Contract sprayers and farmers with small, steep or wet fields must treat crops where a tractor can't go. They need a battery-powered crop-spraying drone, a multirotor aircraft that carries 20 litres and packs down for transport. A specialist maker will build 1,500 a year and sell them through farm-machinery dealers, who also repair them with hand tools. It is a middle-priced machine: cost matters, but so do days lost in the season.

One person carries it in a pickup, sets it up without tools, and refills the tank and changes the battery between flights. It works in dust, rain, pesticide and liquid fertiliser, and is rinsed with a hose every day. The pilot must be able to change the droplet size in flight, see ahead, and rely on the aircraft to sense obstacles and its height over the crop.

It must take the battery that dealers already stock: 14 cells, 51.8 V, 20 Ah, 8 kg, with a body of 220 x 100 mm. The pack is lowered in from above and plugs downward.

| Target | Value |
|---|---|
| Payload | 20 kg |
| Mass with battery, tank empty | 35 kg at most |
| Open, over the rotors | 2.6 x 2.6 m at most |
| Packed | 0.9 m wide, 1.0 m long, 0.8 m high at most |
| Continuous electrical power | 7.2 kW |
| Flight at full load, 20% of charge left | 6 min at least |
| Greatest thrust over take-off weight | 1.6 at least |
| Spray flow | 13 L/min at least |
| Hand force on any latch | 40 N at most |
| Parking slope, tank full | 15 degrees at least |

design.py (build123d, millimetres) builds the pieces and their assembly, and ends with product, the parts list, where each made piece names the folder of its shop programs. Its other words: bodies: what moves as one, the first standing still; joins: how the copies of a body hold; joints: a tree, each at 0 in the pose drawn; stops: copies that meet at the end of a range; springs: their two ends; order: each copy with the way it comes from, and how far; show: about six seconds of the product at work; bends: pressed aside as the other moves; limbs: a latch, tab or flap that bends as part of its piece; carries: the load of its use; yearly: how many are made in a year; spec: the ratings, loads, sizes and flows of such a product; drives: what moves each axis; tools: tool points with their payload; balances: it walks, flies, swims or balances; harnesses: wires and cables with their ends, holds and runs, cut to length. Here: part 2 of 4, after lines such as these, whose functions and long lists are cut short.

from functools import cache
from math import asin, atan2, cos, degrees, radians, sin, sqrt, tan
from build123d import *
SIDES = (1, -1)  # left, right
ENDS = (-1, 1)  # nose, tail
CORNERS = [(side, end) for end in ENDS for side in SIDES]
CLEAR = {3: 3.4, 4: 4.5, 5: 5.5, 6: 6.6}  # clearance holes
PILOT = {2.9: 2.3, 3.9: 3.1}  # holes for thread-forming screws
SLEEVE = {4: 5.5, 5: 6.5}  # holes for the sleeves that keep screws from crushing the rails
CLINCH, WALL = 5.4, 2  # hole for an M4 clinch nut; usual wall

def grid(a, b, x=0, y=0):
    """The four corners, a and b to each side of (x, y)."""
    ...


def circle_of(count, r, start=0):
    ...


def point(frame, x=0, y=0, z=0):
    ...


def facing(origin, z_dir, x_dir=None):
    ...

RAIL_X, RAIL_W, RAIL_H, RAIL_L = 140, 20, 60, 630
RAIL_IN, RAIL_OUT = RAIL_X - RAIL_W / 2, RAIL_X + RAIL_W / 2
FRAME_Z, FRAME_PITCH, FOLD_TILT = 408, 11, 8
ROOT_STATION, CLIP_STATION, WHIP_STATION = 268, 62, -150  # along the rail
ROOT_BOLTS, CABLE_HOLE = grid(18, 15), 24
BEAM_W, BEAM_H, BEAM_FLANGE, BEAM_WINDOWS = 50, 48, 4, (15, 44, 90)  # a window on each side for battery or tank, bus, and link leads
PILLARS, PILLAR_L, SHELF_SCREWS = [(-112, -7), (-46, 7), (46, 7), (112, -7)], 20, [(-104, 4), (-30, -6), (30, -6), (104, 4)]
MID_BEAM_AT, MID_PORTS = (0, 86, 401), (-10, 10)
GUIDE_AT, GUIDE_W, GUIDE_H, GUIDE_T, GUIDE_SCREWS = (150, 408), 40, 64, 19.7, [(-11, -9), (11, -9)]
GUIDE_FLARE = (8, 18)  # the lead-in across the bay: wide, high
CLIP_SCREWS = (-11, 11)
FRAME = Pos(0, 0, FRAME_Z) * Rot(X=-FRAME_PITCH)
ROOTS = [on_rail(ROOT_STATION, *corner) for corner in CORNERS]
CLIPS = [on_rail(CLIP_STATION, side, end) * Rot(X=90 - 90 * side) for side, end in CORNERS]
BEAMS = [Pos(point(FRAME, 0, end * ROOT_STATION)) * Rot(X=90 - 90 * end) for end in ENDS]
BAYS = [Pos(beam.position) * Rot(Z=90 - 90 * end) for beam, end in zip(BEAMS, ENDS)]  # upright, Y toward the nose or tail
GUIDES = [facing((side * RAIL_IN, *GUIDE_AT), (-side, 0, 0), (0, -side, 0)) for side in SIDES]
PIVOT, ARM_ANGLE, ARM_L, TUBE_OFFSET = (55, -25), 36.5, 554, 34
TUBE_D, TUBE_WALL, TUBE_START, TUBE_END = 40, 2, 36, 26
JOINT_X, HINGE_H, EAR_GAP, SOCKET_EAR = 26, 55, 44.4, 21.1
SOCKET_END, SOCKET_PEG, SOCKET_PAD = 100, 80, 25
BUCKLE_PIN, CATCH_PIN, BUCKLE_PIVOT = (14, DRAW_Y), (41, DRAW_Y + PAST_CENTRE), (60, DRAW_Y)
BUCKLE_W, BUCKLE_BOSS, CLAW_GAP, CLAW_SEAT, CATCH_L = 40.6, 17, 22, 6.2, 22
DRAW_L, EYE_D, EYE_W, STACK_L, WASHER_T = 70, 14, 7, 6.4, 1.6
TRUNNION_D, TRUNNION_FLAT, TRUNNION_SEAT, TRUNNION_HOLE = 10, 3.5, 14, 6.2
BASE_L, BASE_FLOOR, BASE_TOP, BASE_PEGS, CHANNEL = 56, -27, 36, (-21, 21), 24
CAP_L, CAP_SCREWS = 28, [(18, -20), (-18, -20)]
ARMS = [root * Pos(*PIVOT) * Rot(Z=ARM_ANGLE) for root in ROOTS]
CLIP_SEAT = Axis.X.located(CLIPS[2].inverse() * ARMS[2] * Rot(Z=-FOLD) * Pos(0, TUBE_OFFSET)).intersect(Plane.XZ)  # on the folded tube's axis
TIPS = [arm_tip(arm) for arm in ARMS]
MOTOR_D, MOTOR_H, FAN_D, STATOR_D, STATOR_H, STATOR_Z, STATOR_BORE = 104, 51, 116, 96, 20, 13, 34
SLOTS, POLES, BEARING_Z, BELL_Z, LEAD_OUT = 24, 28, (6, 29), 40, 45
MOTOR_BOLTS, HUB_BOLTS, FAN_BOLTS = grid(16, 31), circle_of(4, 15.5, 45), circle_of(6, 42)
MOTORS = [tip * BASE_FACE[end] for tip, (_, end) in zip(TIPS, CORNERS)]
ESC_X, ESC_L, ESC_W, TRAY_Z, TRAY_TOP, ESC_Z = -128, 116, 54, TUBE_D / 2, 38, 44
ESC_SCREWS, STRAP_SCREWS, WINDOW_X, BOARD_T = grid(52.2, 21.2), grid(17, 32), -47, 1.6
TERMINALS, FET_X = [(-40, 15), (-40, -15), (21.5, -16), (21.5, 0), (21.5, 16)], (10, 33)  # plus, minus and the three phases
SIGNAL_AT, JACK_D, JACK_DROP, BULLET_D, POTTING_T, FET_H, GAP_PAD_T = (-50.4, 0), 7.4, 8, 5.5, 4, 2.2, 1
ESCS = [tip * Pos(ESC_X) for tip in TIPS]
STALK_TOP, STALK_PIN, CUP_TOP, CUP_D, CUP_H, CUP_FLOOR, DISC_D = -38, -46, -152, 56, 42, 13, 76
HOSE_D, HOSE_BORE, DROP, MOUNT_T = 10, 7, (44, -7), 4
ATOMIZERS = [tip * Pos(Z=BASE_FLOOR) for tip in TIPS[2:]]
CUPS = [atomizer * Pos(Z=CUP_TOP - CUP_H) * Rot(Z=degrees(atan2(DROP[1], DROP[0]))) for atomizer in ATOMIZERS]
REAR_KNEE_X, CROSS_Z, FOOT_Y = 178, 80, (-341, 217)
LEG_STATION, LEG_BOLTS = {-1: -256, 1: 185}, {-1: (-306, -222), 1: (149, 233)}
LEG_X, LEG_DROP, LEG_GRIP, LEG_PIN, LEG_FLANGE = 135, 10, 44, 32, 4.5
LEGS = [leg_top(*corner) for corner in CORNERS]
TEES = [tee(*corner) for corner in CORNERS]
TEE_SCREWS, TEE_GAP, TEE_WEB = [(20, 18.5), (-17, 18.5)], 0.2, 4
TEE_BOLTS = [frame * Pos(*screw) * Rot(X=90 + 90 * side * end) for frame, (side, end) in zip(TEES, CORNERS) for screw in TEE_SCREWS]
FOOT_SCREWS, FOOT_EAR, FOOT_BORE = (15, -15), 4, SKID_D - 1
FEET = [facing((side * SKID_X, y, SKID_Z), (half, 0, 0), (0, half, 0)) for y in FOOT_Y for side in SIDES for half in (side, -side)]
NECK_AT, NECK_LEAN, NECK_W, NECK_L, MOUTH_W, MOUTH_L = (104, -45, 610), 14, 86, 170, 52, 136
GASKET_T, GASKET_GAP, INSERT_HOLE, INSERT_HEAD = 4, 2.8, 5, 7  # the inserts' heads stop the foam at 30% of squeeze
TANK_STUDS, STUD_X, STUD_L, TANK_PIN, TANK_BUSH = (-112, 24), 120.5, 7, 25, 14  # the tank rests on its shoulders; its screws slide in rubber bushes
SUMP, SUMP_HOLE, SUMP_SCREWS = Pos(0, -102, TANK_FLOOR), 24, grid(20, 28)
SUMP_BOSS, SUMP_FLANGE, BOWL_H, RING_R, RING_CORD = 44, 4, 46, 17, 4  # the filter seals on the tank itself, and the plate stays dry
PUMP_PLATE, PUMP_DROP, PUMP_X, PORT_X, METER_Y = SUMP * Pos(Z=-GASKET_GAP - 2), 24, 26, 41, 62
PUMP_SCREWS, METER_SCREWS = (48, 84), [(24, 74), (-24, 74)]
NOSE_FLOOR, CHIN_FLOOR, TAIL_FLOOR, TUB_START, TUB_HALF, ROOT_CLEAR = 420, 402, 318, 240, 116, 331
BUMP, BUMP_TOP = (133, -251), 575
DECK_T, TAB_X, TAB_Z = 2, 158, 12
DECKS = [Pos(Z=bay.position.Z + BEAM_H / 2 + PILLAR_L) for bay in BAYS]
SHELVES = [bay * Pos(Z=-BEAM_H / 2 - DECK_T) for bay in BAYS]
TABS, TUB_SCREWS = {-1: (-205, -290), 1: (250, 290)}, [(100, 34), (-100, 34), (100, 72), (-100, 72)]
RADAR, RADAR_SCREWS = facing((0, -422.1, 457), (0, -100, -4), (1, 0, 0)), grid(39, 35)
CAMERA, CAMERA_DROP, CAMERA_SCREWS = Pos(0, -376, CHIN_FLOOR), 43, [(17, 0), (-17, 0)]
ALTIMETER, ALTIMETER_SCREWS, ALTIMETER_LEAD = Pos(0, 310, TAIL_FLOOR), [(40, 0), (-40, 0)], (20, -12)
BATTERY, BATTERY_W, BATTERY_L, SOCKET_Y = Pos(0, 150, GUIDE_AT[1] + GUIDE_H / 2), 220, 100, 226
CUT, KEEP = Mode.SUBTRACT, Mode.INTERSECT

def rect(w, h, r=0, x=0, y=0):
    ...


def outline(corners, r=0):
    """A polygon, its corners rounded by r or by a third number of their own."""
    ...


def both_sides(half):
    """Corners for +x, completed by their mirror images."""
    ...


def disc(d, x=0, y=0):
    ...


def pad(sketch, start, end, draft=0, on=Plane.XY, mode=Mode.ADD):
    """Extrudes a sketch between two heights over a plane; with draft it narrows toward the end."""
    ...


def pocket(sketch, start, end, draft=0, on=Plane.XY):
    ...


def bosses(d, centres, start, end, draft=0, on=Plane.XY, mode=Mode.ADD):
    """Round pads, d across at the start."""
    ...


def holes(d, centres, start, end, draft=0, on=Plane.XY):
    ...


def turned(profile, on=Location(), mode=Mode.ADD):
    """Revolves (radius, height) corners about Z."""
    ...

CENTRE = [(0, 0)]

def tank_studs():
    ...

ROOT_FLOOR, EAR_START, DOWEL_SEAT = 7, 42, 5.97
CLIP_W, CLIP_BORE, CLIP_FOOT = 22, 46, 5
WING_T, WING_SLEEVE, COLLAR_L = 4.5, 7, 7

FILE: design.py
@cache
def make_lamp_lens():
    with BuildPart() as lens:
        turned([(13.2, 0), (15.2, 0), (14.6, 12, 7), (0, 13.5), (0, 11.5), (12, 10.2, 5), (12.4, BOARD_T), (13.2, BOARD_T)])
    return lens.part


def corner_posts():
    return [rect(8, 8, 3.2, x, y) for x, y in grid(ESC_L / 2 - 4.9, ESC_W / 2 - 4.9)]


@cache
def make_controller_tray():
    with BuildPart() as tray:
        pad(rect(ESC_L + 0.4, ESC_W + 0.4, 5), TRAY_Z, TRAY_TOP - 0.2, 0.6)
        for x, y in STRAP_SCREWS:
            pad(rect(12, 14, 4, x, y * 0.94), TRAY_Z, TRAY_Z + 3, 1)
        for x in (-21, 21):  # cradles on the tube
            pad(rect(2.6, 28, 0, x), TRAY_Z, 14, 1)
        pocket(disc(TUBE_D), -30, 30, on=Plane.YZ)
        pocket(rect(ESC_L - 2 * WALL, ESC_W - 2 * WALL, 3), TRAY_TOP, TRAY_Z + WALL, 1)
        for post in corner_posts():
            pad(post, TRAY_Z + 1, TRAY_TOP - 1, 0.6)
        bosses(6, ESC_SCREWS, TRAY_TOP - 1, ESC_Z - BOARD_T, 0.6)
        holes(PILOT[2.9] + 0.12, ESC_SCREWS, ESC_Z, TRAY_Z + 4, 0.6)
        pocket(rect(26, 18, 5), TRAY_Z + WALL, TRAY_Z, 2)  # a window and drains: the controller is sealed, the tray is not
        holes(4, grid(3, 3, -32), TRAY_Z + WALL, TRAY_Z, 2)
        pocket(outline(both_sides([(17, TRAY_Z + WALL), (18, TRAY_TOP)])), ESC_L / 2 - 4, ESC_L / 2 + 1, on=Plane.YZ)  # the leads come in here
        holes(CLEAR[3], STRAP_SCREWS, TRAY_Z, TRAY_Z + 3)
    return tray.part


STRAP_TOP = TRAY_Z - 0.4  # the screws close this gap


def strap_throat():
    return outline(both_sides([(TUBE_D / 2 - 0.01, -0.5), (TUBE_D / 2 + 0.5, STRAP_TOP)]))


@cache
def make_tray_strap():
    with BuildPart() as strap:
        pad(outline(both_sides([(22.3, -22.5, 22), (23.3, STRAP_TOP)])), -25, 25, on=Plane.YZ)
        pad(outline(both_sides([(14, -24), (23, STRAP_TOP)])), -30, 30, on=Plane.XZ, mode=KEEP)
        pad(rect(47, 75, 5), STRAP_TOP, STRAP_TOP - 4, 2)
        pocket(disc(TUBE_D), -30, 30, on=Plane.YZ)
        pocket(strap_throat(), -30, 30, on=Plane.YZ)
        pocket(outline(both_sides([(6.5, -24), (5.5, 4, 5)])), 14, 30, on=Plane.XZ)  # a window in each side
        pocket(outline(both_sides([(6.5, -24), (5.5, 4, 5)])), -14, -30, on=Plane.XZ)
        holes(CLEAR[3], STRAP_SCREWS, 0, STRAP_TOP)
    return strap.part


CASE_H, CASE_TOP, CASE_RIM, CASE_SEAT, HUMP_X, FIN_X = 7, 20, TRAY_TOP - ESC_Z, 4, -19, range(3, 49, 5)


def case_corners(r, reach):
    """Round each screw by r, and on toward the corner by reach."""
    return [outline([(x - i * r, y - j * r, r), (x + i * reach, y - j * r), (x + i * reach, y + j * reach, 3), (x - i * r, y + j * reach)]) for (x, y), (i, j) in zip(ESC_SCREWS, grid(1, 1))]


@cache
def make_controller_case():
    with BuildPart() as case:
        pad(rect(ESC_L + 1, ESC_W + 1, 5), CASE_RIM, CASE_H, 1.5)
        pad(rect(38, ESC_W - 1, 4, HUMP_X), CASE_H, CASE_TOP, 7)  # over the capacitors
        pocket(rect(22, 32, 2, HUMP_X), CASE_TOP, CASE_TOP - 0.3, 10)  # for the label
        for x in FIN_X[:-1]:
            with BuildPart():
                pad(rect(2.2, ESC_W, 0, x), CASE_H, CASE_TOP - 2, 2)
                pad(outline(both_sides([(26, CASE_H), (25, 14), (21, CASE_TOP - 2)])), -60, 60, on=Plane.YZ, mode=KEEP)
        pad(rect(2.2, 32, 0, FIN_X[-1]), CASE_H, CASE_TOP - 2, 2)  # the last fin stops short of the screws
        pocket(rect(ESC_L + 1 - 2 * WALL, ESC_W + 1 - 2 * WALL, 3), CASE_RIM, CASE_H - WALL, 2.8)
        pocket(rect(34, ESC_W - 5, 3, HUMP_X), CASE_H - WALL, CASE_TOP - WALL, 7)
        pad(rect(36, 45, 2, sum(FET_X) / 2, 1.5), CASE_H - WALL, FET_H + GAP_PAD_T, 10)  # comes down to the transistors
        for post, notch in zip(case_corners(4.8, 5), case_corners(3.2, 8)):
            pad(post, CASE_H - 1, 0, 3)
            pocket(notch, CASE_H, CASE_SEAT, 3)
        holes(3.6, ESC_SCREWS, CASE_SEAT, 0, 3)
        pocket(rect(7, 24, 2, WINDOW_X), 0, CASE_H)
    return case.part


@cache
def make_potting():
    with BuildPart() as resin:  # fills the case's skirt, under the board and round its sockets
        pad(rect(ESC_L + 0.96 - 2 * WALL, ESC_W + 0.96 - 2 * WALL, 3), -POTTING_T, 0, 2.8)
        holes(JACK_D, [*TERMINALS, SIGNAL_AT], -POTTING_T, 0)
        holes(6.2, ESC_SCREWS, -POTTING_T, 0)
    return resin.part


@cache
def make_status_window():
    with BuildPart() as window:
        pad(rect(14, 34, 4), 0, 9, 8)
        fillet(window.faces().sort_by(Axis.Z)[-1].edges(), 2)
        pocket(rect(10.5, 30.5, 2.4), 0, 7.3, 8)
    return window.part


# ---------------------------------------------------------------- Motors

FOOT_D, FOOT_T, CARRIER_H, SEAT_R, PRELOAD_H = 80, 7, 36, 14.01, 1.5
SHOULDERS = (BEARING_Z[0] + 7, BEARING_Z[1] - PRELOAD_H)


def carrier_outside():
    return [(FOOT_D / 2 - 0.5, 0), (FOOT_D / 2, 0.5), (FOOT_D / 2, FOOT_T), (19, FOOT_T), (19, STATOR_Z), (STATOR_BORE / 2 - 0.02, STATOR_Z),
            (STATOR_BORE / 2 - 0.02, CARRIER_H - 0.5), (STATOR_BORE / 2 - 0.52, CARRIER_H)]


@cache
def make_stator_carrier():
    low, high = SHOULDERS
    with BuildPart() as carrier:  # seats 28 H7 for two 6902-2RS C3 bearings: the lower is bonded and takes the lift, the upper floats on a wave spring
        turned([*carrier_outside(), (14.5, CARRIER_H), (SEAT_R, CARRIER_H - 0.5), (SEAT_R, high), (12.5, high), (12.5, low), (SEAT_R, low), (SEAT_R, 0.5), (14.5, 0)])
        holes(4, MOTOR_BOLTS, 0, FOOT_T)
    return carrier.part


SPACER_D, SPACER_WALL, SPACER_L = 18, 1, BEARING_Z[1] - BEARING_Z[0] - 7


@cache
def make_bearing_spacer():
    with BuildPart() as spacer:  # leads the retaining screw's force past the balls
        pad(disc(SPACER_D) - disc(SPACER_D - 2 * SPACER_WALL), 0, SPACER_L)
    return spacer.part


BELL_WINDOWS, BOSS_D = circle_of(6, 34, 30), 42
SPIGOT_R, SPIGOT_L, BELL_STOCK = 50.48, 6, 0.5  # the magnet ring's seat


@cache
def make_bell(machined=True):
    top, tip = MOTOR_H + BELL_STOCK * (not machined), BELL_Z - SPIGOT_L
    seat = ([(MOTOR_D / 2, BELL_Z), (SPIGOT_R, BELL_Z), (SPIGOT_R, tip + 0.5), (SPIGOT_R - 0.5, tip)] if machined else
            [(MOTOR_D / 2, BELL_Z - BELL_STOCK), (SPIGOT_R + BELL_STOCK + 0.2, BELL_Z - BELL_STOCK), (SPIGOT_R + BELL_STOCK, tip)])
    with BuildPart() as bell:  # the finished rotor is balanced to G2.5 with putty inside the rim
        turned([(7, top), (BOSS_D / 2 - 0.4, top), (BOSS_D / 2, BELL_Z + 3, 1), (MOTOR_D / 2, BELL_Z + 3), *seat,
                (48.2, tip), (47.8, BELL_Z, 1), (19, BELL_Z), (18.5, BELL_Z + 4, 0.8), (11.5, BELL_Z + 4, 0.8), (11, CARRIER_H + 1), (9.4, CARRIER_H + 1), (9.4, CARRIER_H), (6.4, CARRIER_H)])
        holes(19, BELL_WINDOWS, BELL_Z, BELL_Z + 3)  # the fan draws air through these
        bosses(8, FAN_BOLTS, BELL_Z, BELL_Z - 2, 5)
        if machined:
            holes(15, CENTRE, 0, MOTOR_H)
            holes(4, HUB_BOLTS, BELL_Z, MOTOR_H)
            holes(3, FAN_BOLTS, 0, MOTOR_H)
    return bell.part


def shaft_profile():
    """15 k5 under the bearings."""
    return [(7, BEARING_Z[0] + 0.2), (7.503, BEARING_Z[0] + 0.7), (7.503, CARRIER_H), (7.52, CARRIER_H + 0.5), (7.52, MOTOR_H), (9.97, MOTOR_H), (9.97, MOTOR_H + 3.5), (9.47, MOTOR_H + 4)]


@cache
def make_motor_shaft():
    with BuildPart() as shaft:
        turned([(0, BEARING_Z[0] + 0.2), *shaft_profile(), (0, MOTOR_H + 4)])
        holes(6, CENTRE, 0, 20)
        holes(5, CENTRE, 0, 24)
    return shaft.part


@cache
def make_fan():
    with BuildPart() as fan:
        turned([(BOSS_D / 2 + 0.1, MOTOR_H - 2.2), (FAN_D / 2, MOTOR_H - 2.2), (FAN_D / 2, MOTOR_H - 0.2), (BOSS_D / 2 + 0.1, MOTOR_H - 0.2)])
        for turn in range(10, 360, 20):
            pad(rect(20, 1.5, 0, FAN_D / 2 - 10.2), MOTOR_H - 2.2, BELL_Z + 3, 1, Rot(Z=turn))
        bosses(8, FAN_BOLTS, MOTOR_H - 2.2, BELL_Z + 3, 1)
        with Locations(*[(x, y, MOTOR_H - 0.2) for x, y in FAN_BOLTS]):
            CounterSinkHole(CLEAR[3] / 2, 3.4, counter_sink_angle=90)
    return fan.part


@cache
def make_stator_core():
    with BuildPart() as core:
        with BuildSketch(Plane.XY.offset(STATOR_Z)):
            Circle(STATOR_D / 2)
            with PolarLocations(0, SLOTS, 180 / SLOTS):
                Polygon((33, -2.3), (46, -4), (46, -1), (49, -1), (49, 1), (46, 1), (46, 4), (33, 2.3), align=None, mode=CUT)
            with PolarLocations(24.5, 8):
                Circle(4.5, mode=CUT)
            Circle(STATOR_BORE / 2, mode=CUT)
        extrude(amount=STATOR_H)
    return core.part


@cache
def make_stator_winding():
    with BuildPart() as winding:  # one coil a tooth, on the ring that links them
        with BuildPart(mode=Mode.PRIVATE) as coil:
            pad(rect(8.2, STATOR_H + 7, 3, 0, STATOR_Z + STATOR_H / 2) - rect(4.2, STATOR_H, 0, 0, STATOR_Z + STATOR_H / 2), 33.6, 45.4, on=Plane.YZ)
        with PolarLocations(0, SLOTS):
            add(coil.part)
        turned([(31, STATOR_Z - 4.5), (35, STATOR_Z - 4.5), (35, STATOR_Z - 2.5), (31, STATOR_Z - 2.5)])
        pad(outline([(-34, 7.6), (-41, 7.6), (-41, 0), (-LEAD_OUT, 0), (-LEAD_OUT, 9), (-34, 9)]), -9, 9, on=Plane.XZ)  # the phase leads leave here
    return winding.part


@cache
def make_magnet_ring():
    with BuildPart() as rotor:
        pad(disc(MOTOR_D) - disc(MOTOR_D - 3), FOOT_T + 1, BELL_Z)
        with BuildSketch(Plane.XY.offset(STATOR_Z)):  # magnets
            with PolarLocations(STATOR_D / 2 + 1.6, POLES):
                Rectangle(2.2, 9)
        extrude(amount=STATOR_H)
    return rotor.part


# ---------------------------------------------------------------- Atomizers


@cache
def make_stalk_mount(drilled=True):
    """A flange, a ring that yields when the atomizer is knocked, and a socket for the stalk."""
    with BuildPart() as mount:
        pad(rect(54, MOUNT_T, 1, 0, -MOUNT_T / 2), 0, 13, 0.6, Plane.XZ)
        pad(rect(33, 35, 16, 0, -18), 0, 11, 1, Plane.XZ)
        mirror(about=Plane.XZ)
        turned([(0, -32), (9, -32), (14, STALK_TOP + 2), (14, STALK_TOP - 16), (0, STALK_TOP - 16)])
        for side in SIDES:
            pocket(outline(both_sides([(13, -32, 12.6), (13, -3.2, 11)])), side * 15, 0, 1, Plane.XZ)
            pad(rect(2.6, 31, 0, 0, -17.6), 0, side * 10, 1, Plane.XZ)
        holes(22.8, CENTRE, STALK_TOP - 16, STALK_TOP, 0.9)
        holes(19.5, CENTRE, STALK_TOP, STALK_TOP + 3.4, 10)
        if drilled:
            holes(CLEAR[4], [(x, 0) for x in BASE_PEGS], 1, -MOUNT_T - 1)
            holes(3, [(0, STALK_PIN)], -15, 15, on=Plane.XZ)
    return mount.part


STALK_SCREW, LEAD_HOLE, GLAND_Z, GLAND_D = CUP_TOP + 5, (12, 15), -116, 7


def stalk_profile(wall=0):
    return [(11 - wall, STALK_TOP), (12.2 - wall, -116 - wall / 2, 8), (CUP_D / 2 - wall, -132 - wall / 2, 6 - wall), (CUP_D / 2 + 0.3 - wall, CUP_TOP)]


@cache
def make_stalk(drilled=True):
    with BuildPart() as stalk:
        turned([(0, STALK_TOP), *stalk_profile(), (0, CUP_TOP)])
        bosses(GLAND_D + 4.4, [LEAD_HOLE], GLAND_Z - 18, GLAND_Z, 1)  # lifts the lead's seal clear of what runs down the cone
        turned([(0, STALK_TOP), *stalk_profile(WALL), (0, CUP_TOP)], mode=CUT)
        holes(GLAND_D, [LEAD_HOLE], GLAND_Z, GLAND_Z - 20, 0.6)
        if drilled:
            holes(3, [(0, STALK_PIN)], -15, 15, on=Plane.XZ)
            holes(CLEAR[3], [(0, STALK_SCREW)], -30, 30, on=Plane.XZ)
    return stalk.part


CUP_INLET, CUP_OUTLET, CUP_SCREWS, CUP_SPIGOT, CUP_INSIDE = 6.5, 12, [(0, 9.5), (0, -9.5)], 10, 22
CUP_SEAM, CUP_VENTS = 24, [Pos(Z=CUP_H - 4) * Rot(Z=turn) * Plane.YZ.location for turn in range(10, 360, 20)]
CUP_DRAINS = circle_of(3, 20, 60)  # beside the sealed motor


def cup_outside():
    return [(CUP_D / 2 - 1, 0), (CUP_D / 2, 1), (CUP_D / 2, CUP_H), (26, CUP_H), (26, CUP_H + CUP_SPIGOT - 0.5), (25.5, CUP_H + CUP_SPIGOT)]


def cup_screw_plane():
    return CUPS[0].inverse() * ATOMIZERS[0] * Pos(Z=STALK_SCREW) * Plane.XZ.location


@cache
def make_atomizer_cup():
    with BuildPart() as cup:
        turned([(4, 0), *cup_outside(), (CUP_INSIDE, CUP_H + CUP_SPIGOT), (CUP_INSIDE, CUP_FLOOR), (4, CUP_FLOOR)])
        holes(CLEAR[3], CUP_SCREWS + CUP_DRAINS, 0, CUP_FLOOR)
        pocket(disc(CUP_D + 2) - disc(CUP_D - 1), CUP_SEAM, CUP_SEAM + 0.8)
        for vent in CUP_VENTS:
            holes(3, CENTRE, CUP_INSIDE - 1, CUP_D / 2, on=vent)
        holes(8, [(0, CUP_INLET)], 30, 19, on=Plane.YZ)  # M8 x 1 for the valve, and the passage to the disc
        turned([(0, CUP_OUTLET - 4.1), (3.5, CUP_OUTLET - 2), (3.5, 30), (0, 30)], Pos(Z=CUP_INLET) * Rot(Y=90), CUT)
        holes(6, [(CUP_OUTLET, 0)], 0, CUP_INLET)
        holes(3, CENTRE, -30, 30, on=cup_screw_plane())
    return cup.part


DISC_Z = -9


@cache
def make_spray_disc():
    with BuildPart() as wheel:
        turned([(0, DISC_Z), (24, DISC_Z), (DISC_D / 2, DISC_Z + 2), (DISC_D / 2, DISC_Z + 4), (24, DISC_Z + 2), (5.5, DISC_Z + 2), (5, -3), (0, -3)])
        for turn in range(0, 360, 15):  # ribs that fling the liquid
            pad(rect(19, 1.3, 0, DISC_D / 2 - 10), DISC_Z + 1.99, DISC_Z + 6.5, 1, Rot(Z=turn))
        pocket((disc(5.1) & rect(4.1, 6)).face(), DISC_Z, 0)  # two flats take the torque
    return wheel.part


# ---------------------------------------------------------------- Centre frame


def rail_holes():
    """Diameter, then station and height of each hole across a rail."""
    spot = lambda frame, *at: tuple(point(FRAME.inverse() * frame, *at))[1:]
    return [(CABLE_HOLE, [spot(root) for root in ROOTS[::2]]),
            (SLEEVE[5], [spot(root, 0, *bolt) for root in ROOTS[::2] for bolt in ROOT_BOLTS] + [spot(Pos(MID_BEAM_AT), 0, 0, z) for z in MID_PORTS]),
            (TANK_BUSH, [spot(Pos(0, *stud)) for stud in tank_studs()]),
            (SLEEVE[4], [spot(clip, 0, 0, z) for clip in CLIPS[::2] for z in CLIP_SCREWS] + [spot(guide, *screw) for guide in GUIDES[:1] for screw in GUIDE_SCREWS])]


RAIL_LEG_HOLES, RAIL_WHIP_HOLES = [(0, station) for end in ENDS for station in LEG_BOLTS[end]], [(0, WHIP_STATION + y) for y in (-13, 13)]


@cache
def make_side_rail():
    with BuildPart() as rail:
        with BuildSketch(Plane.XZ):
            RectangleRounded(RAIL_W, RAIL_H, 2.5)
            RectangleRounded(RAIL_W - 2 * WALL, RAIL_H - 2 * WALL, 0.5, mode=CUT)
        extrude(amount=RAIL_L / 2, both=True)
        for d, spots in rail_holes():
            holes(d, spots, -RAIL_W, RAIL_W, on=Plane.YZ)
        holes(SLEEVE[5], RAIL_LEG_HOLES, -RAIL_H, RAIL_H)
        holes(PILOT[2.9], RAIL_WHIP_HOLES, -RAIL_H, 0)
    return rail.part


BEAM_PORTS, PORT_DEPTH = [tuple(point(Rot(Z=FOLD_TILT), *bolt))[:2] for bolt in ROOT_BOLTS], 20


def beam_profile():
    """A channel that opens toward the nose or tail, with a bead at each corner for the root's screws."""
    with BuildSketch() as profile:
        RectangleRounded(BEAM_W, BEAM_H, 1.5)
        with Locations((3, 0)):
            Rectangle(BEAM_W, BEAM_H - 2 * BEAM_FLANGE, mode=CUT)
        for y, z in BEAM_PORTS:
            edge = (BEAM_H / 2 - 0.2) * (1 if z > 0 else -1)
            tip = z - 4.6 * (1 if z > 0 else -1)
            add(outline([(y - 4.6, edge - 0.1 * z), (y + 4.6, edge - 0.1 * z), (y + 4.6, tip, 4), (y - 4.6, tip, 4)]))
        add(rect(6, 6.8, 0, -20, -17.1))
    return profile.face()


@cache
def make_cross_beam():
    with BuildPart() as beam:
        pad(beam_profile(), -RAIL_IN, RAIL_IN, on=Plane.YZ)
        for side in SIDES:
            holes(5, BEAM_PORTS, side * RAIL_IN, side * (RAIL_IN - PORT_DEPTH), on=Plane.YZ)
            holes(4.2, BEAM_PORTS, side * RAIL_IN, side * (RAIL_IN - PORT_DEPTH - 3), on=Plane.YZ)
        holes(CABLE_HOLE, [(side * x, 0) for side in SIDES for x in BEAM_WINDOWS], 0, BEAM_W, on=Plane.XZ)
        holes(4, PILLARS + SHELF_SCREWS, -BEAM_H, BEAM_H)
    return beam.part


def mid_beam_profile():
    return outline(both_sides([(5.5, -16), (5.5, -4.5), (1.8, -4.5), (1.8, 4.5), (5.5, 4.5), (5.5, 16)]), 1.5)


@cache
def make_mid_beam():
    with BuildPart() as beam:
        pad(mid_beam_profile(), -RAIL_IN, RAIL_IN, on=Plane.YZ)
        for side in SIDES:
            holes(5, [(0, z) for z in MID_PORTS], side * RAIL_IN, side * (RAIL_IN - PORT_DEPTH), on=Plane.YZ)
            holes(4.2, [(0, z) for z in MID_PORTS], side * RAIL_IN, side * (RAIL_IN - PORT_DEPTH - 3), on=Plane.YZ)
    return beam.part


# Decks lie on pillars over the beams, shelves hang under them
DECK_SPAN, DECK_HALF, TAB_W, TAB_H = {-1: (-322, -190), 1: (212, 318)}, 147, 20, 19
FLIGHT_AT, DAMPER_H = (0, -250), 8
DAMPERS, RADIO_AT = grid(30, 20, *FLIGHT_AT), (-79, -250)
RADIO_SCREWS = [(RADIO_AT[0], RADIO_AT[1] + y) for y in (-33, 33)]
SOCKET_SCREWS = [(x, SOCKET_Y) for x in (-35, 35)]
BOARD_SIZE, BOARD_Y, BOARD_RISE = (176, 60), 78, 16
BOARD_SCREWS = grid(83, 25)
BOARDS = [shelf * Pos(0, BOARD_Y, DECK_T + BOARD_RISE) for shelf in SHELVES]
BOARD_POSTS = [(x, y + BOARD_Y) for x, y in BOARD_SCREWS + [(0, 5)]]  # the fifth backs the board against the push of its plugs


def deck_holes(end):
    pillars = [tuple(point(BAYS[end > 0], *spot))[:2] for spot in PILLARS]
    return [(CLEAR[4], pillars), (CLEAR[3], DAMPERS + RADIO_SCREWS)] if end < 0 else [(CLEAR[4], pillars + SOCKET_SCREWS)]


def deck_outline(end):
    start, stop = DECK_SPAN[end]
    notch = [(24, start + 24, 4), (24, start, 2)] if end > 0 else []  # for the battery socket's leads
    return outline(both_sides(notch + [(DECK_HALF, start), (DECK_HALF, stop)]), 3)


def deck(end):
    with BuildPart() as plate:
        pad(deck_outline(end), 0, DECK_T)
        for side in SIDES:
            tab = [(DECK_HALF - 1, 0), (TAB_X, 0, 2 * DECK_T), (TAB_X, TAB_H), (TAB_X - DECK_T, TAB_H), (TAB_X - DECK_T, DECK_T, DECK_T), (DECK_HALF - 1, DECK_T)]
            for y in TABS[end]:
                pad(outline([(side * x, *rest) for x, *rest in tab]), -y - TAB_W / 2, -y + TAB_W / 2, on=Plane.XZ)
        for d, spots in deck_holes(end):
            holes(d, spots, 0, DECK_T)
        holes(CLINCH, [(y, TAB_Z) for y in TABS[end]], -TAB_X, TAB_X, on=Plane.YZ)
    return plate.part


@cache
def make_nose_deck():
    return deck(-1)


@cache
def make_tail_deck():
    return deck(1)


@cache
def make_shelf():
    with BuildPart() as shelf:
        pad(outline(both_sides([(112, -12), (112, 84), (86, 108)]), 5), 0, DECK_T)
        for side in SIDES:
            pocket(rect(60, 50, 8, side * 38, 68), 0, DECK_T)
        holes(14, [(ALTIMETER_LEAD[0], 33)], 0, DECK_T)
        holes(CLEAR[4], SHELF_SCREWS, 0, DECK_T)
        holes(CLEAR[3], BOARD_POSTS, 0, DECK_T)
        holes(CLINCH, TUB_SCREWS, 0, DECK_T)
    return shelf.part


@cache
def make_pump_plate():
    with BuildPart() as plate:
        pad(outline(both_sides([(30, -36), (40, -22), (94, -22), (94, 16), (34, 22), (34, 84)]), 5), 0, DECK_T)
        holes(SUMP_BOSS + 0.5, CENTRE, 0, DECK_T)
        holes(CLEAR[3], SUMP_SCREWS, 0, DECK_T)
        holes(CLEAR[4], [(side * x, 0) for side in SIDES for x in PUMP_SCREWS] + METER_SCREWS, 0, DECK_T)
    return plate.part


def guide_form(wall=0):
    """Its top is bevelled on three sides, to lead the battery in."""
    half, high, deep, (wide, long) = GUIDE_W / 2 - wall, GUIDE_H / 2 - wall, GUIDE_T - wall, GUIDE_FLARE
    with BuildPart() as form:
        pad(outline(both_sides([(half, -high), (half, high - 10), (half - 5, high)]), 4.5 - wall), 0, deep, 0.6 + wall / 8)
        start = GUIDE_H / 2 - long - wall / 5
        pocket(outline([(start, deep), (start + 2 * long, deep - 2 * wide), (start + 2 * long, deep)]), -GUIDE_W, GUIDE_W, on=Plane.YZ)
    return form.part


@cache
def make_battery_guide():
    """Drawn with Z away from the rail and Y up."""
    with BuildPart() as guide:
        add(guide_form())
        add(guide_form(3), mode=CUT)
        pad(rect(GUIDE_W - 4, 2, 0, 0, GUIDE_SCREWS[0][1]), GUIDE_T - 2, 0, 0.6)
        bosses(7.6, GUIDE_SCREWS, GUIDE_T - 2, 0, 0.6)
        holes(PILOT[3.9] + 0.15, GUIDE_SCREWS, 0, GUIDE_T - 3, 0.6)
    return guide.part


def bare_board(sketch, *drilled):
    with BuildPart() as board:
        pad(sketch, 0, BOARD_T)
        for d, spots in drilled:
            holes(d, spots, 0, BOARD_T)
    return board.part


@cache
def make_power_board():
    return bare_board(rect(*BOARD_SIZE, 3), (3.2, BOARD_SCREWS))


@cache
def make_hub_board():
    return bare_board(rect(*BOARD_SIZE, 3), (3.2, BOARD_SCREWS))


ESC_BOARD, LAMP_BOARD = (ESC_L - 4.6, ESC_W - 4.6), 26


@cache
def make_controller_board():
    return bare_board(rect(*ESC_BOARD, 3), (3.2, ESC_SCREWS), (JACK_D + 0.1, TERMINALS))


@cache
def make_lamp_board():
    return bare_board(disc(LAMP_BOARD))


# ---------------------------------------------------------------- Standard parts

HEADS = {"ISO4762": {3: (5.5, 3, 2.5), 4: (7, 4, 3), 5: (8.5, 5, 4), 6: (10, 6, 5)}, "ISO7380": {3: (5.7, 1.65, 2), 4: (7.6, 2.2, 2.5), 5: (9.5, 2.75, 3), 6: (10.5, 3.3, 4)},
         "ISO10642": {3: (6.7, 1.85, 2)}, "TAPPING": {2.9: (5.5, 2.4, 2), 3.9: (7.4, 3.2, 2.5)}}  # across, high, key
LOCK_NUTS = {3: (5.5, 2.4, 4), 4: (7, 3.2, 5), 5: (8, 4.7, 6.2), 6: (10, 5.2, 7)}  # flats, hexagon's height, height
SHOULDER_SCREWS = {6: (5, 9.5, 10, 4.5, 3), 8: (6, 11, 13, 5.5, 4)}  # ISO 7379: thread, its length, head across, high, key


def hexagon(flats):
    return outline(circle_of(6, flats / sqrt(3)))


@cache
def screw(kind, d, length):
    across, high, key = HEADS[kind][d]
    r, tip = across / 2, 0.8 * d if kind == "TAPPING" else 0.12 * d
    head = {"ISO4762": [(d / 2, 0), (r, 0), (r, 0.9 * high), (0.9 * r, high)], "ISO7380": [(d / 2, 0), (r, 0), (r, 0.15 * high), (0.8 * r, 0.6 * high), (0.45 * r, high)],
            "ISO10642": [(d / 2, -high), (r, 0)], "TAPPING": [(d / 2, 0), (r, 0), (r, 0.58 * high), (0.65 * r, high)]}[kind]
    with BuildPart() as part:
        turned([(0, -length), (d * (0.1 if kind == "TAPPING" else 0.38), -length), (d / 2, tip - length), *head, (0, head[-1][1])])
        pocket(hexagon(key), head[-1][1], head[-1][1] - 0.55 * high)
    return part.part


@cache
def shoulder_screw(d, length):
    thread, reach, across, high, key = SHOULDER_SCREWS[d]
    with BuildPart() as part:
        turned([(0, -length - reach), (thread / 2, -length - reach), (thread / 2, -length), (d / 2 - 0.02, -length), (d / 2 - 0.02, 0), (across / 2, 0), (across / 2, high - 0.5), (across / 2 - 0.5, high), (0, high)])
        pocket(hexagon(key), high, 0.4 * high)
    return part.part


@cache
def make_bearing_outer_ring():
    with BuildPart() as outer:
        turned([(9.8, 0), (14, 0), (14, 7), (9.8, 7), (9.8, 4.6), (11.1, 4.6), (11.1, 2.4), (9.8, 2.4)])
    return outer.part


@cache
def make_bearing_inner_ring():
    with BuildPart() as inner:
        turned([(7.5, 0), (9.6, 0), (9.6, 2.5), (11, 2.5), (11, 4.5), (9.6, 4.5), (9.6, 7), (7.5, 7)])
    return inner.part


@cache
def make_draw_bolt():
    """DIN 444 B, M6: the shank along Z, the eye along Y."""
    with BuildPart() as bolt:
        bosses(EYE_D, CENTRE, -EYE_W / 2, EYE_W / 2, on=Plane.XZ)
        turned([(0, 0), (3, 0), (3, DRAW_L - 0.6), (2.4, DRAW_L), (0, DRAW_L)])
        holes(6.04, CENTRE, -EYE_W, EYE_W, on=Plane.XZ)
    return bolt.part


@cache
def lock_nut(d):
    flats, body, high = LOCK_NUTS[d]
    with BuildPart() as nut:
        pad(hexagon(flats), 0, body)
        bosses(flats * 0.94, CENTRE, body, high, 15)
        holes(d, CENTRE, 0, high)
    return nut.part


@cache
def ring(bore, outside, length):
    with BuildPart() as part:
        bosses(outside, CENTRE, 0, length)
        if bore:
            holes(bore, CENTRE, 0, length)
    return part.part


@cache
def pillar(d, length, stud):
    with BuildPart() as part:
        pad(hexagon(LOCK_NUTS[d][0]), 0, length)
        holes(d, CENTRE, length, length - 9)
        bosses(d, CENTRE, 0, -stud)
    return part.part


@cache
def make_insert():
    with BuildPart() as insert:
        turned([(2, 0), (2.5, 0), (2.5, -6), (2, -6)])
    return insert.part


@cache
def make_clinch_nut():
    with BuildPart() as nut:
        turned([(2, -0.9), (CLINCH / 2, -0.9), (CLINCH / 2, 0), (3.95, 0), (3.95, 2), (2, 2)])
    return nut.part


@cache
def make_sump_ring():
    with BuildPart() as o_ring:
        Torus(RING_R, RING_CORD / 2)
    return o_ring.part


@cache
def make_hinge_bush():
    with BuildPart() as bush:
        turned([(4.02, 1), (7.5, 1), (7.5, 0), (5, 0), (5, -6.5), (4.02, -6.5)])
    return bush.part


@cache
def make_damper():
    with BuildPart() as damper:
        turned([(0, -7), (1.5, -7), (1.5, 0), (4, 0), (3.2, DAMPER_H / 2), (4, DAMPER_H), (1.5, DAMPER_H), (1.5, DAMPER_H - 4), (0, DAMPER_H - 4)])
    return damper.part


BOOT_L, BOOT_Z = 13, TRAY_Z + 7


def angled_plug(boot):
    """The overmould: a collar that seals round the socket, and a ribbed strain relief."""
    mouth, lip = ESC_Z - BOARD_T - JACK_DROP, ESC_Z - BOARD_T - POTTING_T
    turned([(0, TRAY_Z + WALL), (4.5, TRAY_Z + WALL), (4.5, mouth - 1.5), (5.2, mouth), (5.2, lip), (JACK_D / 2, lip), (JACK_D / 2, mouth), (0, mouth)])
    bosses(boot, [(0, BOOT_Z)], 0, BOOT_L, on=Plane.YZ)
    for x in (6, 8.5, 11):
        bosses(boot + 1.2, [(0, BOOT_Z)], x, x + 1.4, on=Plane.YZ)
    return mouth


@cache
def make_power_terminal():
    with BuildPart() as plug:
        mouth = angled_plug(7.4)
        turned([(0, mouth), (BULLET_D / 2, mouth), (BULLET_D / 2, mouth + 9.3), (BULLET_D / 2 - 0.7, mouth + 10), (0, mouth + 10)])
    return plug.part


@cache
def make_signal_plug():
    with BuildPart() as plug:
        mouth = angled_plug(5.4)
        bosses(BULLET_D, CENTRE, mouth, mouth + 5)
    return plug.part


@cache
def jack(top, depth):
    """A socket that is closed at its top and hangs under the board."""
    with BuildPart() as socket:
        turned([(0, top), (JACK_D / 2, top), (JACK_D / 2, -JACK_DROP), (BULLET_D / 2 + 0.4, -JACK_DROP), (BULLET_D / 2, 0.6 - JACK_DROP), (BULLET_D / 2, depth - JACK_DROP), (0, depth - JACK_DROP)])
    return socket.part

@cache
def make_gap_pad():
    with BuildPart() as filler:  # from the transistors to the finned case
        pad(rect(34, 43, 0, sum(FET_X) / 2, 1.5), FET_H, FET_H + GAP_PAD_T)
    return filler.part


def unit_sockets(data_face, antenna_tip):
    """A six-pole data socket, and two SMA sockets 32 apart."""
    pocket(rect(9.2, 4.6, 0, 0, 10), -data_face, -data_face - 3.2, on=Plane.XZ)
    bosses(6.35, [(side * 16, 10) for side in SIDES], 0, -antenna_tip, on=Plane.XZ)


@cache
def grommet(bore, d, panel, flange=3, barb=0.8):
    """Its flange lies on Z = 0, and its barb catches behind the panel."""
    r, tip = d / 2, -panel - 2.5 * bool(barb)
    with BuildPart() as part:
        turned([(bore / 2, flange), (r + 2, flange, flange / 3), (r + 2, 0), (r, 0), (r, -panel), *[(r + barb, -panel), (r - 0.5, tip)] * bool(barb), (bore / 2, tip)])
    return part.part


@cache
def make_grommet():
    with BuildPart() as sleeve:  # lines both walls of the rail and the root's floor, and flares toward the fold
        r, tip = CABLE_HOLE / 2, -RAIL_W - ROOT_FLOOR - 1.5
        turned([(5.8, 3, 1), (r + 2, 3, 1), (r + 2, 0), (r, 0), (r, -WALL), (r + 0.8, -WALL), (r - 0.3, -5), (r - 0.3, tip), (10, tip, 1), (9, -12), (5.8, -5)])
    return sleeve.part


@cache
def make_bay_seal():
    with BuildPart() as strip:  # closes the bay between beam and deck
        pad(rect(2 * TUB_HALF, 10), 0, PILLAR_L)
    return strip.part


@cache
def make_tie_mount():
    with BuildPart() as mount:
        pad(rect(14, 14, 2), 0, 1.2)
        pad(rect(7, 5), 1.2, 4)
        pocket(rect(4, 6), 1.2, 2.8)
    return mount.part


# ---------------------------------------------------------------- Bought units


@cache
def make_battery_case():
    with BuildPart() as case:
        pad(rect(BATTERY_W, BATTERY_L, 6), 0, -166)
        for side in SIDES:  # ribs that run beside the guides, and taper into feet
            rib = outline(both_sides([(BATTERY_W / 2 - 5, -174), (BATTERY_W / 2 + 4, -148), (BATTERY_W / 2 + 4, 0)]))
            pad(rib, side * (GUIDE_W / 2 + 0.1), side * (GUIDE_W / 2 + 10), on=Plane.XZ)
        pocket(rect(BATTERY_W - 6, BATTERY_L - 6, 3), 0, -162)
    return case.part


@cache
def make_battery_cells():
    with BuildPart() as cells:  # fourteen pouch cells under their management board
        with BuildSketch(Plane.XY.offset(-162)):
            with GridLocations(15, 0, 14, 1):
                Rectangle(14, 88)
        extrude(amount=205)
        pad(rect(200, 70), 43, 48)
    return cells.part


@cache
def make_battery_head():
    reach = SOCKET_Y - BATTERY.position.Y
    with BuildPart() as head:
        pad(outline(both_sides([(128, 0, 1.5), (136, 70), (118, 140)]), 6), -BATTERY_L / 2, BATTERY_L / 2, on=Plane.XZ)
        pad(outline(both_sides([(BATTERY_L / 2, 0), (BATTERY_L / 2, 84, 8), (16, 141, 8)])), -140, 140, on=Plane.YZ, mode=KEEP)
        pocket(rect(150, 30, 12, 0, 105), -60, 60, on=Plane.XZ)  # handle
        pad(rect(76, 46, 5, 0, reach - 9), 12, 60)  # the plug
        pad(rect(30, 6, 1, 0, reach + 13.6), 12, 20)  # the pawl catches over this ledge
        pocket(rect(45.2, 13.2, 2.6, 0, reach), 12, 26)  # freer than the guides, which take the side loads; its floating blades are left undrawn
        pocket(rect(48.2, 16.2, 4.1, 0, reach), 12, 15, 30)
        pocket(rect(BATTERY_W - 6, BATTERY_L - 6, 3), 0, 52)
    return head.part


SOCKET_H = BATTERY.position.Z + 12 - DECKS[1].position.Z - DECK_T


@cache
def make_battery_pawl():
    with BuildPart() as pawl:  # a sprung slider: hook, lead-in and thumb tab
        profile = [(1, -10), (20.5, -10, 2), (20.5, 28, 1), (18, 28, 1), (18, 17), (14.4, 9.5), (14.4, 8.3), (17, 8.3), (17, -4), (1, -4)]
        pad(outline(profile), -12, 12, on=Pos(Z=SOCKET_H) * Plane.YZ.location)
    return pawl.part


@cache
def make_battery_socket():
    with BuildPart() as socket:
        pad(rect(82, 26, 5), 0, 4)
        pad(rect(58, 26, 3), 4, SOCKET_H - 1)
        pad(rect(44, 12, 2), SOCKET_H - 1, SOCKET_H + 8)
        pad(rect(44, 12, 2), SOCKET_H + 8, SOCKET_H + 12, 20)  # lead-in
        for x in range(-15, 16, 6):  # blade contacts
            pocket(rect(1.5, 8, 0, x), SOCKET_H, SOCKET_H + 12)
        pocket(rect(24.4, 14, 0, 0, 8), SOCKET_H - 10.1, SOCKET_H - 3.9)
        holes(CLEAR[4], [(x, 0) for x, _ in SOCKET_SCREWS], 0, 4)
    return socket.part


@cache
def make_flight_controller():
    with BuildPart() as box:
        pad(rect(70, 50, 4), 0, 3)
        pad(rect(52, 50, 3), 3, 18)
        chamfer(box.faces().sort_by(Axis.Z)[-1].edges(), 1.5)
        holes(CLEAR[3], [(x - FLIGHT_AT[0], y - FLIGHT_AT[1]) for x, y in DAMPERS], 0, 3)
        unit_sockets(-25, -30)
    return box.part


@cache
def make_radio():
    with BuildPart() as box:
        pad(rect(12, 76, 4), 0, 3)
        pad(rect(54, 56, 4), 0, 20)
        pocket(disc(30) - disc(12), 20, 16)  # its fan
        for turn in range(0, 180, 60):
            pad(rect(31, 2), 16, 19.5, on=Rot(Z=turn))
        holes(CLEAR[3], [(0, y - RADIO_AT[1]) for _, y in RADIO_SCREWS], 0, 3)
        unit_sockets(-28, 33)
    return box.part


@cache
def make_satellite_antenna():
    with BuildPart() as antenna:
        turned([(0, 0), (11, 0), (11, 14), (10, 58, 4), (0, 58)])
    return antenna.part


@cache
def make_whip_antenna():
    with BuildPart() as whip:
        pad(rect(14, 36, 4), 0, -3)
        turned([(0, -3), (6, -3), (6, -22), (4.5, -24), (4.5, -50), (3.2, -54), (2.4, -118, 2), (0, -118)])
        holes(CLEAR[3], [(0, y - WHIP_STATION) for _, y in RAIL_WHIP_HOLES], 0, -3)
    return whip.part


@cache
def make_obstacle_radar():
    with BuildPart() as radar:
        pad(rect(88, 84, 7), 0, 3)
        pad(outline(both_sides([(31, -40), (42, -27), (42, 27), (31, 40)]), 3), 3, 7, 20)
        pad(rect(58, 52, 3), 0, -16)
        holes(CLEAR[3], RADAR_SCREWS, 0, 3)
    return radar.part


@cache
def make_height_radar():
    with BuildPart() as radar:
        pad(rect(92, 16, 5), 0, -3)
        pad(rect(68, 70, 6), 0, -44, 2)
        for y in (-20, -10, 0, 10, 20):
            for side in SIDES:
                pocket(rect(3, 2, 0, side * 34, y), -12, -28)
        holes(CLEAR[3], ALTIMETER_SCREWS, 0, -3)
    return radar.part


@cache
def make_camera_gimbal():
    with BuildPart() as gimbal:
        pad(rect(44, 28, 5), 0, -3)
        pad(rect(24, 26, 4), -3, -CAMERA_DROP + 8)
        bosses(30, [(0, -CAMERA_DROP)], -12, 12, on=Plane.YZ)
        holes(8.1, [(0, -CAMERA_DROP)], -12, 12, on=Plane.YZ)
        holes(CLEAR[3], CAMERA_SCREWS, 0, -3)
    return gimbal.part


@cache
def make_camera_head():
    with BuildPart() as head:
        pad(rect(94, 32, 11), -10, 28, on=Plane.XZ)
        pocket(rect(24.6, 40, 0, 0, 3), -20, 20)
        bosses(8, CENTRE, -13, 13, on=Plane.YZ)
        bosses(18, CENTRE, 28, 32, 10, Plane.XZ)  # lens
        holes(11, CENTRE, 32, 30, 30, Plane.XZ)
        holes(23, [(30, 0), (-30, 0)], 28, 23, 35, Plane.XZ)  # headlights
    return head.part


@cache
def make_atomizer_motor():
    with BuildPart() as motor:
        turned([(2.55, 0), (18, 0), (18, 44, 2), (0, 44), (0, 36), (8.5, 36), (8.5, 8), (2.55, 8)])
        holes(3, CUP_SCREWS, 0, 6)
    return motor.part


@cache
def make_atomizer_rotor():
    seat = -CUP_FLOOR - 3
    with BuildPart() as rotor:
        turned([(0, seat - 13), (2.5, seat - 13), (2.5, 8.1), (8, 8.1), (8, 35.9), (0, 35.9)])
        for side in SIDES:
            pocket(rect(2, 6, 0, side * 3), seat, seat - 13)
    return rotor.part


DROP_R = sqrt(DROP[0] ** 2 + DROP[1] ** 2)
ELBOW_Z, VALVE_TOP = -8, 62


@cache
def make_drip_valve():
    with BuildPart() as valve:
        turned([(0, 0), (7.5, 0, 2), (7.5, 24), (10, 26), (10, 42), (7.5, 44), (7.5, VALVE_TOP), (0, VALVE_TOP)], Pos(DROP_R))
        bosses(8, [(0, CUP_INLET)], 21, CUP_D / 2, on=Plane.YZ)
        bosses(12, [(0, CUP_INLET)], CUP_D / 2, DROP_R - 2, on=Plane.YZ)
        holes(5.5, [(0, CUP_INLET)], 21, DROP_R, on=Plane.YZ)
        holes(HOSE_BORE, [(DROP_R, 0)], 3, VALVE_TOP)
        holes(HOSE_D, [(DROP_R, 0)], VALVE_TOP - 12, VALVE_TOP)
    return valve.part


@cache
def make_hose_elbow():
    with BuildPart() as elbow:
        turned([(0, 7), (7, 7, 4), (7, -26), (0, -26)])
        bosses(13.6, CENTRE, 0, -24, on=Plane.YZ)
        holes(HOSE_BORE, CENTRE, 4, -26)
        holes(HOSE_BORE - 0.4, CENTRE, 0, -24, on=Plane.YZ)
        holes(HOSE_D, CENTRE, -14, -26)
    return elbow.part


DROP_HOSE_L = ELBOW_Z - 14 - (BASE_FLOOR + CUP_TOP - CUP_H + VALVE_TOP - 12)


@cache
def make_sump_tee():
    top, seat = DECK_T + GASKET_GAP - 0.5, RING_R - RING_CORD / 2 + 0.3  # the ring is stretched 2% onto its seat
    with BuildPart() as fitting:
        groove = [(seat + 5.2, top), (seat + 5.2, top - 2.5), (seat, top - 2.5), (seat, top)]
        turned([(0, -BOWL_H), (18, -BOWL_H), (18, 0), (SUMP_BOSS / 2, 0), (SUMP_BOSS / 2, top), *groove, (0, top)])
        pad(rect(50, 66, 5), 0, -SUMP_FLANGE)
        bosses(20, [(0, -PUMP_DROP)], -PUMP_X, PUMP_X, on=Plane.YZ)
        bosses(14, [(0, -PUMP_DROP)], -PUMP_X - 5, PUMP_X + 5, on=Plane.YZ)
        holes(10, [(0, -PUMP_DROP)], -40, 40, on=Plane.YZ)
        holes(19, CENTRE, top, -BOWL_H)
        holes(30, CENTRE, -SUMP_FLANGE, -BOWL_H)  # M30 x 1.5 for the strainer's cap
        holes(CLEAR[3], SUMP_SCREWS, 0, -SUMP_FLANGE)
    return fitting.part


@cache
def make_sump_strainer():
    top = BOWL_H - SUMP_FLANGE - 0.1
    with BuildPart() as strainer:  # unscrews from below by hand, with the dirt inside it
        turned([(0, -9), (18, -9, 2), (18, 0), (15, 0), (15, 9), (11, 9), (11, top), (9.5, top), (9.5, -6), (0, -6)])
        bosses(4, circle_of(12, 17.6, 15), 0, -7)
        for turn in range(0, 180, 60):  # its mesh
            pocket(rect(26, 6), 12, top - 4, on=Rot(Z=turn))
    return strainer.part


@cache
def make_pump():
    """Drawn with Z along its shaft, from the inlet; the outlet faces +Y, and a foot on each side lets it hang left or right."""
    with BuildPart() as pump:
        turned([(7, 0), (22, 0, 2), (22, 30), (17, 34), (17, 42), (21, 44), (21, 96, 2), (0, 96), (0, 88), (11.5, 88), (11.5, 50), (3.05, 50), (3.05, 24), (16, 24), (16, 6), (7, 6)])
        for side in SIDES:
            pad(rect(7.5, 14, 0, side * (PUMP_DROP - 3.75)), 16, 66)
            holes(4, [(0, x - PUMP_X) for x in PUMP_SCREWS], side * PUMP_DROP, side * (PUMP_DROP - 7), on=Plane.YZ)
        outlet = [(0, PORT_X - PUMP_X)]
        bosses(15, outlet, -17, -34, on=Plane.XZ)
        holes(HOSE_BORE, outlet, 0, -34, on=Plane.XZ)
        holes(HOSE_D, outlet, -24, -34, on=Plane.XZ)
    return pump.part


@cache
def make_pump_rotor():
    with BuildPart() as rotor:  # impeller, shaft and magnet
        turned([(0, 11), (5, 11), (5, 23.9), (3, 23.9), (3, 50.1), (11, 50.1), (11, 87.9), (0, 87.9)])
        for turn in (0, 60, 120):
            pad(rect(31, 2, 0.9), 11, 23.9, on=Rot(Z=turn))
    return rotor.part


METER_L = 50


@cache
def make_flowmeter():
    ports = [(side * PORT_X, -PUMP_DROP) for side in SIDES]
    with BuildPart() as meter:
        pad(rect(108, 28, 4, 0, METER_SCREWS[0][1]), 0, -PUMP_DROP - 12)
        bosses(15, ports, -METER_Y + 13, -METER_Y + 13 - METER_L, on=Plane.XZ)
        holes(HOSE_BORE, ports, 0, -120, on=Plane.XZ)
        holes(HOSE_D, ports, 0, -METER_Y + 3, on=Plane.XZ)
        holes(4, METER_SCREWS, 0, -8)
    return meter.part


@cache
def make_level_sensor():
    with BuildPart() as sensor:
        turned([(0, -16), (5, -16, 3), (5.5, -9), (7.2, -5), (6.4, -4), (6.4, 0.3), (11, 0.3), (11, 4), (6, 5), (6, 11), (0, 11)])
    return sensor.part


@cache
def make_tank_stud():
    with BuildPart() as stud:
        turned([(0, -8), (4.5, -8), (4.5, 0.5), (8, 0.5), (8, 3), (6, 3), (6, STUD_L), (2.5, STUD_L), (2.5, -4), (0, -4)])
    return stud.part


@cache
def make_tank_insert():
    with BuildPart() as insert:
        turned([(0, -6), (INSERT_HOLE / 2, -6), (INSERT_HOLE / 2, 0.1), (INSERT_HEAD / 2, 0.1), (INSERT_HEAD / 2, GASKET_GAP), (1.5, GASKET_GAP), (1.5, -4.5), (0, -4.5)])
    return insert.part


@cache
def make_vent_valve():
    with BuildPart() as valve:  # lets air in as the pumps draw, and no liquid out
        turned([(2, 1), (4.3, 1), (4.3, 0), (3.1, 0), (3.1, -WALL), (3.7, -WALL), (2.6, -5), (0.8, -10), (0, -10), (0, -9.5), (2, -5)])
    return valve.part


@cache
def make_neck_basket():
    with BuildPart() as basket:
        pad(rect(MOUTH_W - 0.4, MOUTH_L - 0.4, 11.8), 3, 4.5)
        pad(rect(MOUTH_W - 5.6, MOUTH_L - 5.6, 9.2), 3, -42, 1)
        pocket(rect(MOUTH_W - 8, MOUTH_L - 8, 8), 4.5, -41, 1)
        with BuildSketch(Plane.XY.offset(-42)):  # its mesh
            with GridLocations(0, 8, 1, 14):
                Rectangle(34, 4)
        extrude(amount=1, mode=CUT)
    return basket.part


# ---------------------------------------------------------------- Where the copies go

OVER, ON_X = Rot(X=180), Plane.YZ.location
RAILS = [FRAME * Pos(side * RAIL_X) for side in SIDES]
ARMS_UP = [arm * Rot(X=90 - 90 * side * end) for arm, (side, end) in zip(ARMS, CORNERS)]
DRAWS, TRUNNIONS = ([arm * Pos(*centre) for arm in ARMS] for centre in (BUCKLE_PIN, BUCKLE_PIVOT))
MID_SCREWS = [(MID_BEAM_AT[1], MID_BEAM_AT[2] + z) for z in MID_PORTS]
PEGS = [(x, 0) for x in BASE_PEGS]
CAPS = [tip * Pos(BASE_L / 2) * ON_X for tip in TIPS]
LAMPS = [cap * Pos(Z=CAP_L) for cap in CAPS]
ESC_BOARDS = [esc * Pos(Z=ESC_Z - BOARD_T) for esc in ESCS]
ELBOWS = [tip * Pos(*DROP, ELBOW_Z) for tip in TIPS[2:]]
FLIGHT, RADIO = DECKS[0] * Pos(*FLIGHT_AT, DECK_T + DAMPER_H), DECKS[0] * Pos(*RADIO_AT, DECK_T)
AERIALS = [DECKS[0] * Pos(side * BUMP[0], BUMP[1], DECK_T) for side in SIDES]
WHIPS = [rail * Pos(0, WHIP_STATION, -RAIL_H / 2) for rail in RAILS]
SOCKET = DECKS[1] * Pos(0, SOCKET_Y, DECK_T)
PUMPS = [PUMP_PLATE * Pos(side * PUMP_X, 0, -PUMP_DROP) * Rot(Y=90 * side) for side in SIDES]
RAIL_TIES = [(190, False), (120, False), (36, True), (-85, True), (-208, False)]  # station, and whether under the rail or inside it
TIE_MOUNTS = [(f"Side rail-{k + 1}", RAILS[k] * (facing((0, y, -RAIL_H / 2), (0, 0, -1), (0, 1, 0)) if below else facing((-side * RAIL_W / 2, y, -19), (-side, 0, 0), (0, 1, 0))))
              for k, side in enumerate(SIDES) for y, below in RAIL_TIES]


def each(frames, *places):
    return [frame * place for frame in frames for place in places]


def spots(frames, centres, z, turn=Location()):
    return each(frames, *[Pos(x, y, z) * turn for x, y in centres])


def window(bay, side, n):
    """On the beam's web, facing out of the bay."""
    return BAYS[bay] * Pos(side * BEAM_WINDOWS[n], -BEAM_W / 2) * Rot(X=90)


def across(x, centres):
    """Facing outward on both sides of the aircraft, at each (y, z)."""
    return [Pos(side * x, y, z) * Rot(Y=90 * side) for side in SIDES for y, z in centres]


PLACES = {
    # Centre frame
    "Side rail": RAILS,
    "Rail sleeve": across(RAIL_IN, MID_SCREWS) + spots(each(ROOTS, ON_X), ROOT_BOLTS, -RAIL_W),
    "Clip sleeve": spots(each(CLIPS, ON_X), [(0, z) for z in CLIP_SCREWS], -RAIL_W) + spots(GUIDES, GUIDE_SCREWS, 0, OVER),
    "Leg sleeve": spots(RAILS, RAIL_LEG_HOLES, -RAIL_H / 2),
    "Cross beam": BEAMS,
    "Mid beam": [Pos(MID_BEAM_AT)],
    "Mid beam screw": across(RAIL_OUT, MID_SCREWS),
    "Hinge root": ROOTS,
    "Root screw": spots(each(ROOTS, ON_X), ROOT_BOLTS, ROOT_FLOOR),
    "Arm clip": each(CLIPS, Rot(X=90)),
    "Clip liner": each(CLIPS, Pos(CLIP_SEAT.X, 0, CLIP_SEAT.Z) * Rot(X=90)),
    "Clip screw": spots(each(CLIPS, ON_X), [(0, z) for z in CLIP_SCREWS], CLIP_FOOT),
    "Clip nut": spots(each(CLIPS, ON_X), [(0, z) for z in CLIP_SCREWS], -RAIL_W, OVER),
    "Battery guide": GUIDES,
    "Guide screw": spots(GUIDES, GUIDE_SCREWS, -RAIL_W, OVER),
    # Landing gear
    "Front left leg socket": [LEGS[0]],
    "Front right leg socket": [LEGS[1]],
    "Rear left leg socket": [LEGS[2]],
    "Rear right leg socket": [LEGS[3]],
    "Leg bolt": spots(RAILS, RAIL_LEG_HOLES, RAIL_H / 2),
    "Leg nut": spots(RAILS, RAIL_LEG_HOLES, -RAIL_H / 2 - LEG_FLANGE, OVER),
    "Left skid": [Location()],
    "Right skid": [Location()],
    "Skid screw": spots(each(LEGS, ON_X), [(0, LEG_PIN)], 13.58),
    "Skid nut": spots(each(LEGS, ON_X), [(0, LEG_PIN)], -13.58, OVER),
    "Cross tube": [Pos(0, tee.position.Y, CROSS_Z) for tee in TEES[::2]],
    "Tee half": TEES,
    "Tee counter half": each(TEES, Rot(Y=180)),
    "Tee screw": each(TEE_BOLTS, Pos(Z=TEE_WEB)),
    "Tee nut": each(TEE_BOLTS, OVER * Pos(Z=TEE_WEB)),
    "Foot half": FEET,
    "Foot screw": spots(FEET[::2], [(0, y) for y in FOOT_SCREWS], FOOT_EAR),
    "Foot nut": spots(FEET[1::2], [(0, y) for y in FOOT_SCREWS], FOOT_EAR),
    # Arms
    "Arm socket": ARMS,
    "Hinge bush": each(ARMS, Pos(Z=SOCKET_EAR), OVER * Pos(Z=SOCKET_EAR)),
    "Hinge bolt": each(ARMS_UP, Pos(Z=HINGE_H / 2)),
    "Hinge nut": each(ARMS_UP, OVER * Pos(Z=HINGE_H / 2)),
    "Buckle": ARMS,
    "Buckle pin": each(DRAWS, Pos(Z=-HINGE_H / 2)),
    "Catch pin": each(ARMS, *[Pos(*CATCH_PIN, z) for z in (-HINGE_H / 2, HINGE_H / 2 - CATCH_L)]),
    "Buckle spring": each(DRAWS, ON_X * Pos(Z=EYE_D / 2)),
    "Draw bolt": each(DRAWS, ON_X),
    "Eye sleeve": each(DRAWS, Pos(Z=EYE_W / 2), OVER * Pos(Z=EYE_W / 2)),
    "Trunnion": TRUNNIONS,
    "Draw washer": each(TRUNNIONS, ON_X * Pos(Z=0.05 - BUCKLE_BOSS / 2 - WASHER_T), ON_X * Pos(Z=TRUNNION_FLAT)),
    "Draw spring": each(TRUNNIONS, ON_X * Pos(Z=TRUNNION_FLAT + WASHER_T)),
    "Draw nut": each(TRUNNIONS, ON_X * Pos(Z=TRUNNION_FLAT + WASHER_T + STACK_L) * Rot(Z=30)),
    "Left arm tube": each(ARMS[0::2], Pos(0, TUBE_OFFSET)),
    "Right arm tube": each(ARMS[1::2], Pos(0, TUBE_OFFSET)),
    "Socket screw": each(ARMS, *[Pos(SOCKET_PEG, TUBE_OFFSET) * Rot(X=turn) * Pos(Z=SOCKET_PAD + 0.07) for turn in (90, -90)]),
    "Front motor base": TIPS[:2],
    "Rear motor base": TIPS[2:],
    "Base insert": spots(TIPS, PEGS, BASE_FLOOR, OVER),
    "Motor sleeve": spots(MOTORS, MOTOR_BOLTS, -WING_T),
    "Base screw": spots(TIPS[:2], PEGS, BASE_FLOOR, OVER),
    "Cable cover": TIPS,
    "Tip cap": CAPS,
    "Cap screw": spots(CAPS, CAP_SCREWS, CAP_L),
    "Lamp board": LAMPS,
    "Red lens": LAMPS[:2],
    "Green lens": LAMPS[2:],
    # Speed controllers
    "Controller tray": ESCS,
    "Tray strap": ESCS,
    "Strap screw": spots(ESCS, STRAP_SCREWS, TRAY_Z + 3),
    "Strap nut": spots(ESCS, STRAP_SCREWS, STRAP_TOP - 4, OVER),
    "Power terminal": spots(ESCS, TERMINALS, 0),
    "Power socket": spots(ESC_BOARDS, TERMINALS, 0),
    "Signal plug": spots(ESCS, [SIGNAL_AT], 0),
    "Signal socket": spots(ESC_BOARDS, [SIGNAL_AT], 0),
    "Potting": ESC_BOARDS,
    "Gap pad": each(ESCS, Pos(Z=ESC_Z)),
    "Controller board": ESC_BOARDS,
    "Controller case": each(ESCS, Pos(Z=ESC_Z)),
    "Status window": each(ESCS, Pos(WINDOW_X, 0, ESC_Z + CASE_H)),
    "Case screw": spots(ESCS, ESC_SCREWS, ESC_Z + CASE_SEAT),
    # Motors and propellers
    "Stator carrier": MOTORS,
    "Motor screw": spots(MOTORS, MOTOR_BOLTS, -WING_T, OVER),
    "Stator core": MOTORS,
    "Stator winding": MOTORS,
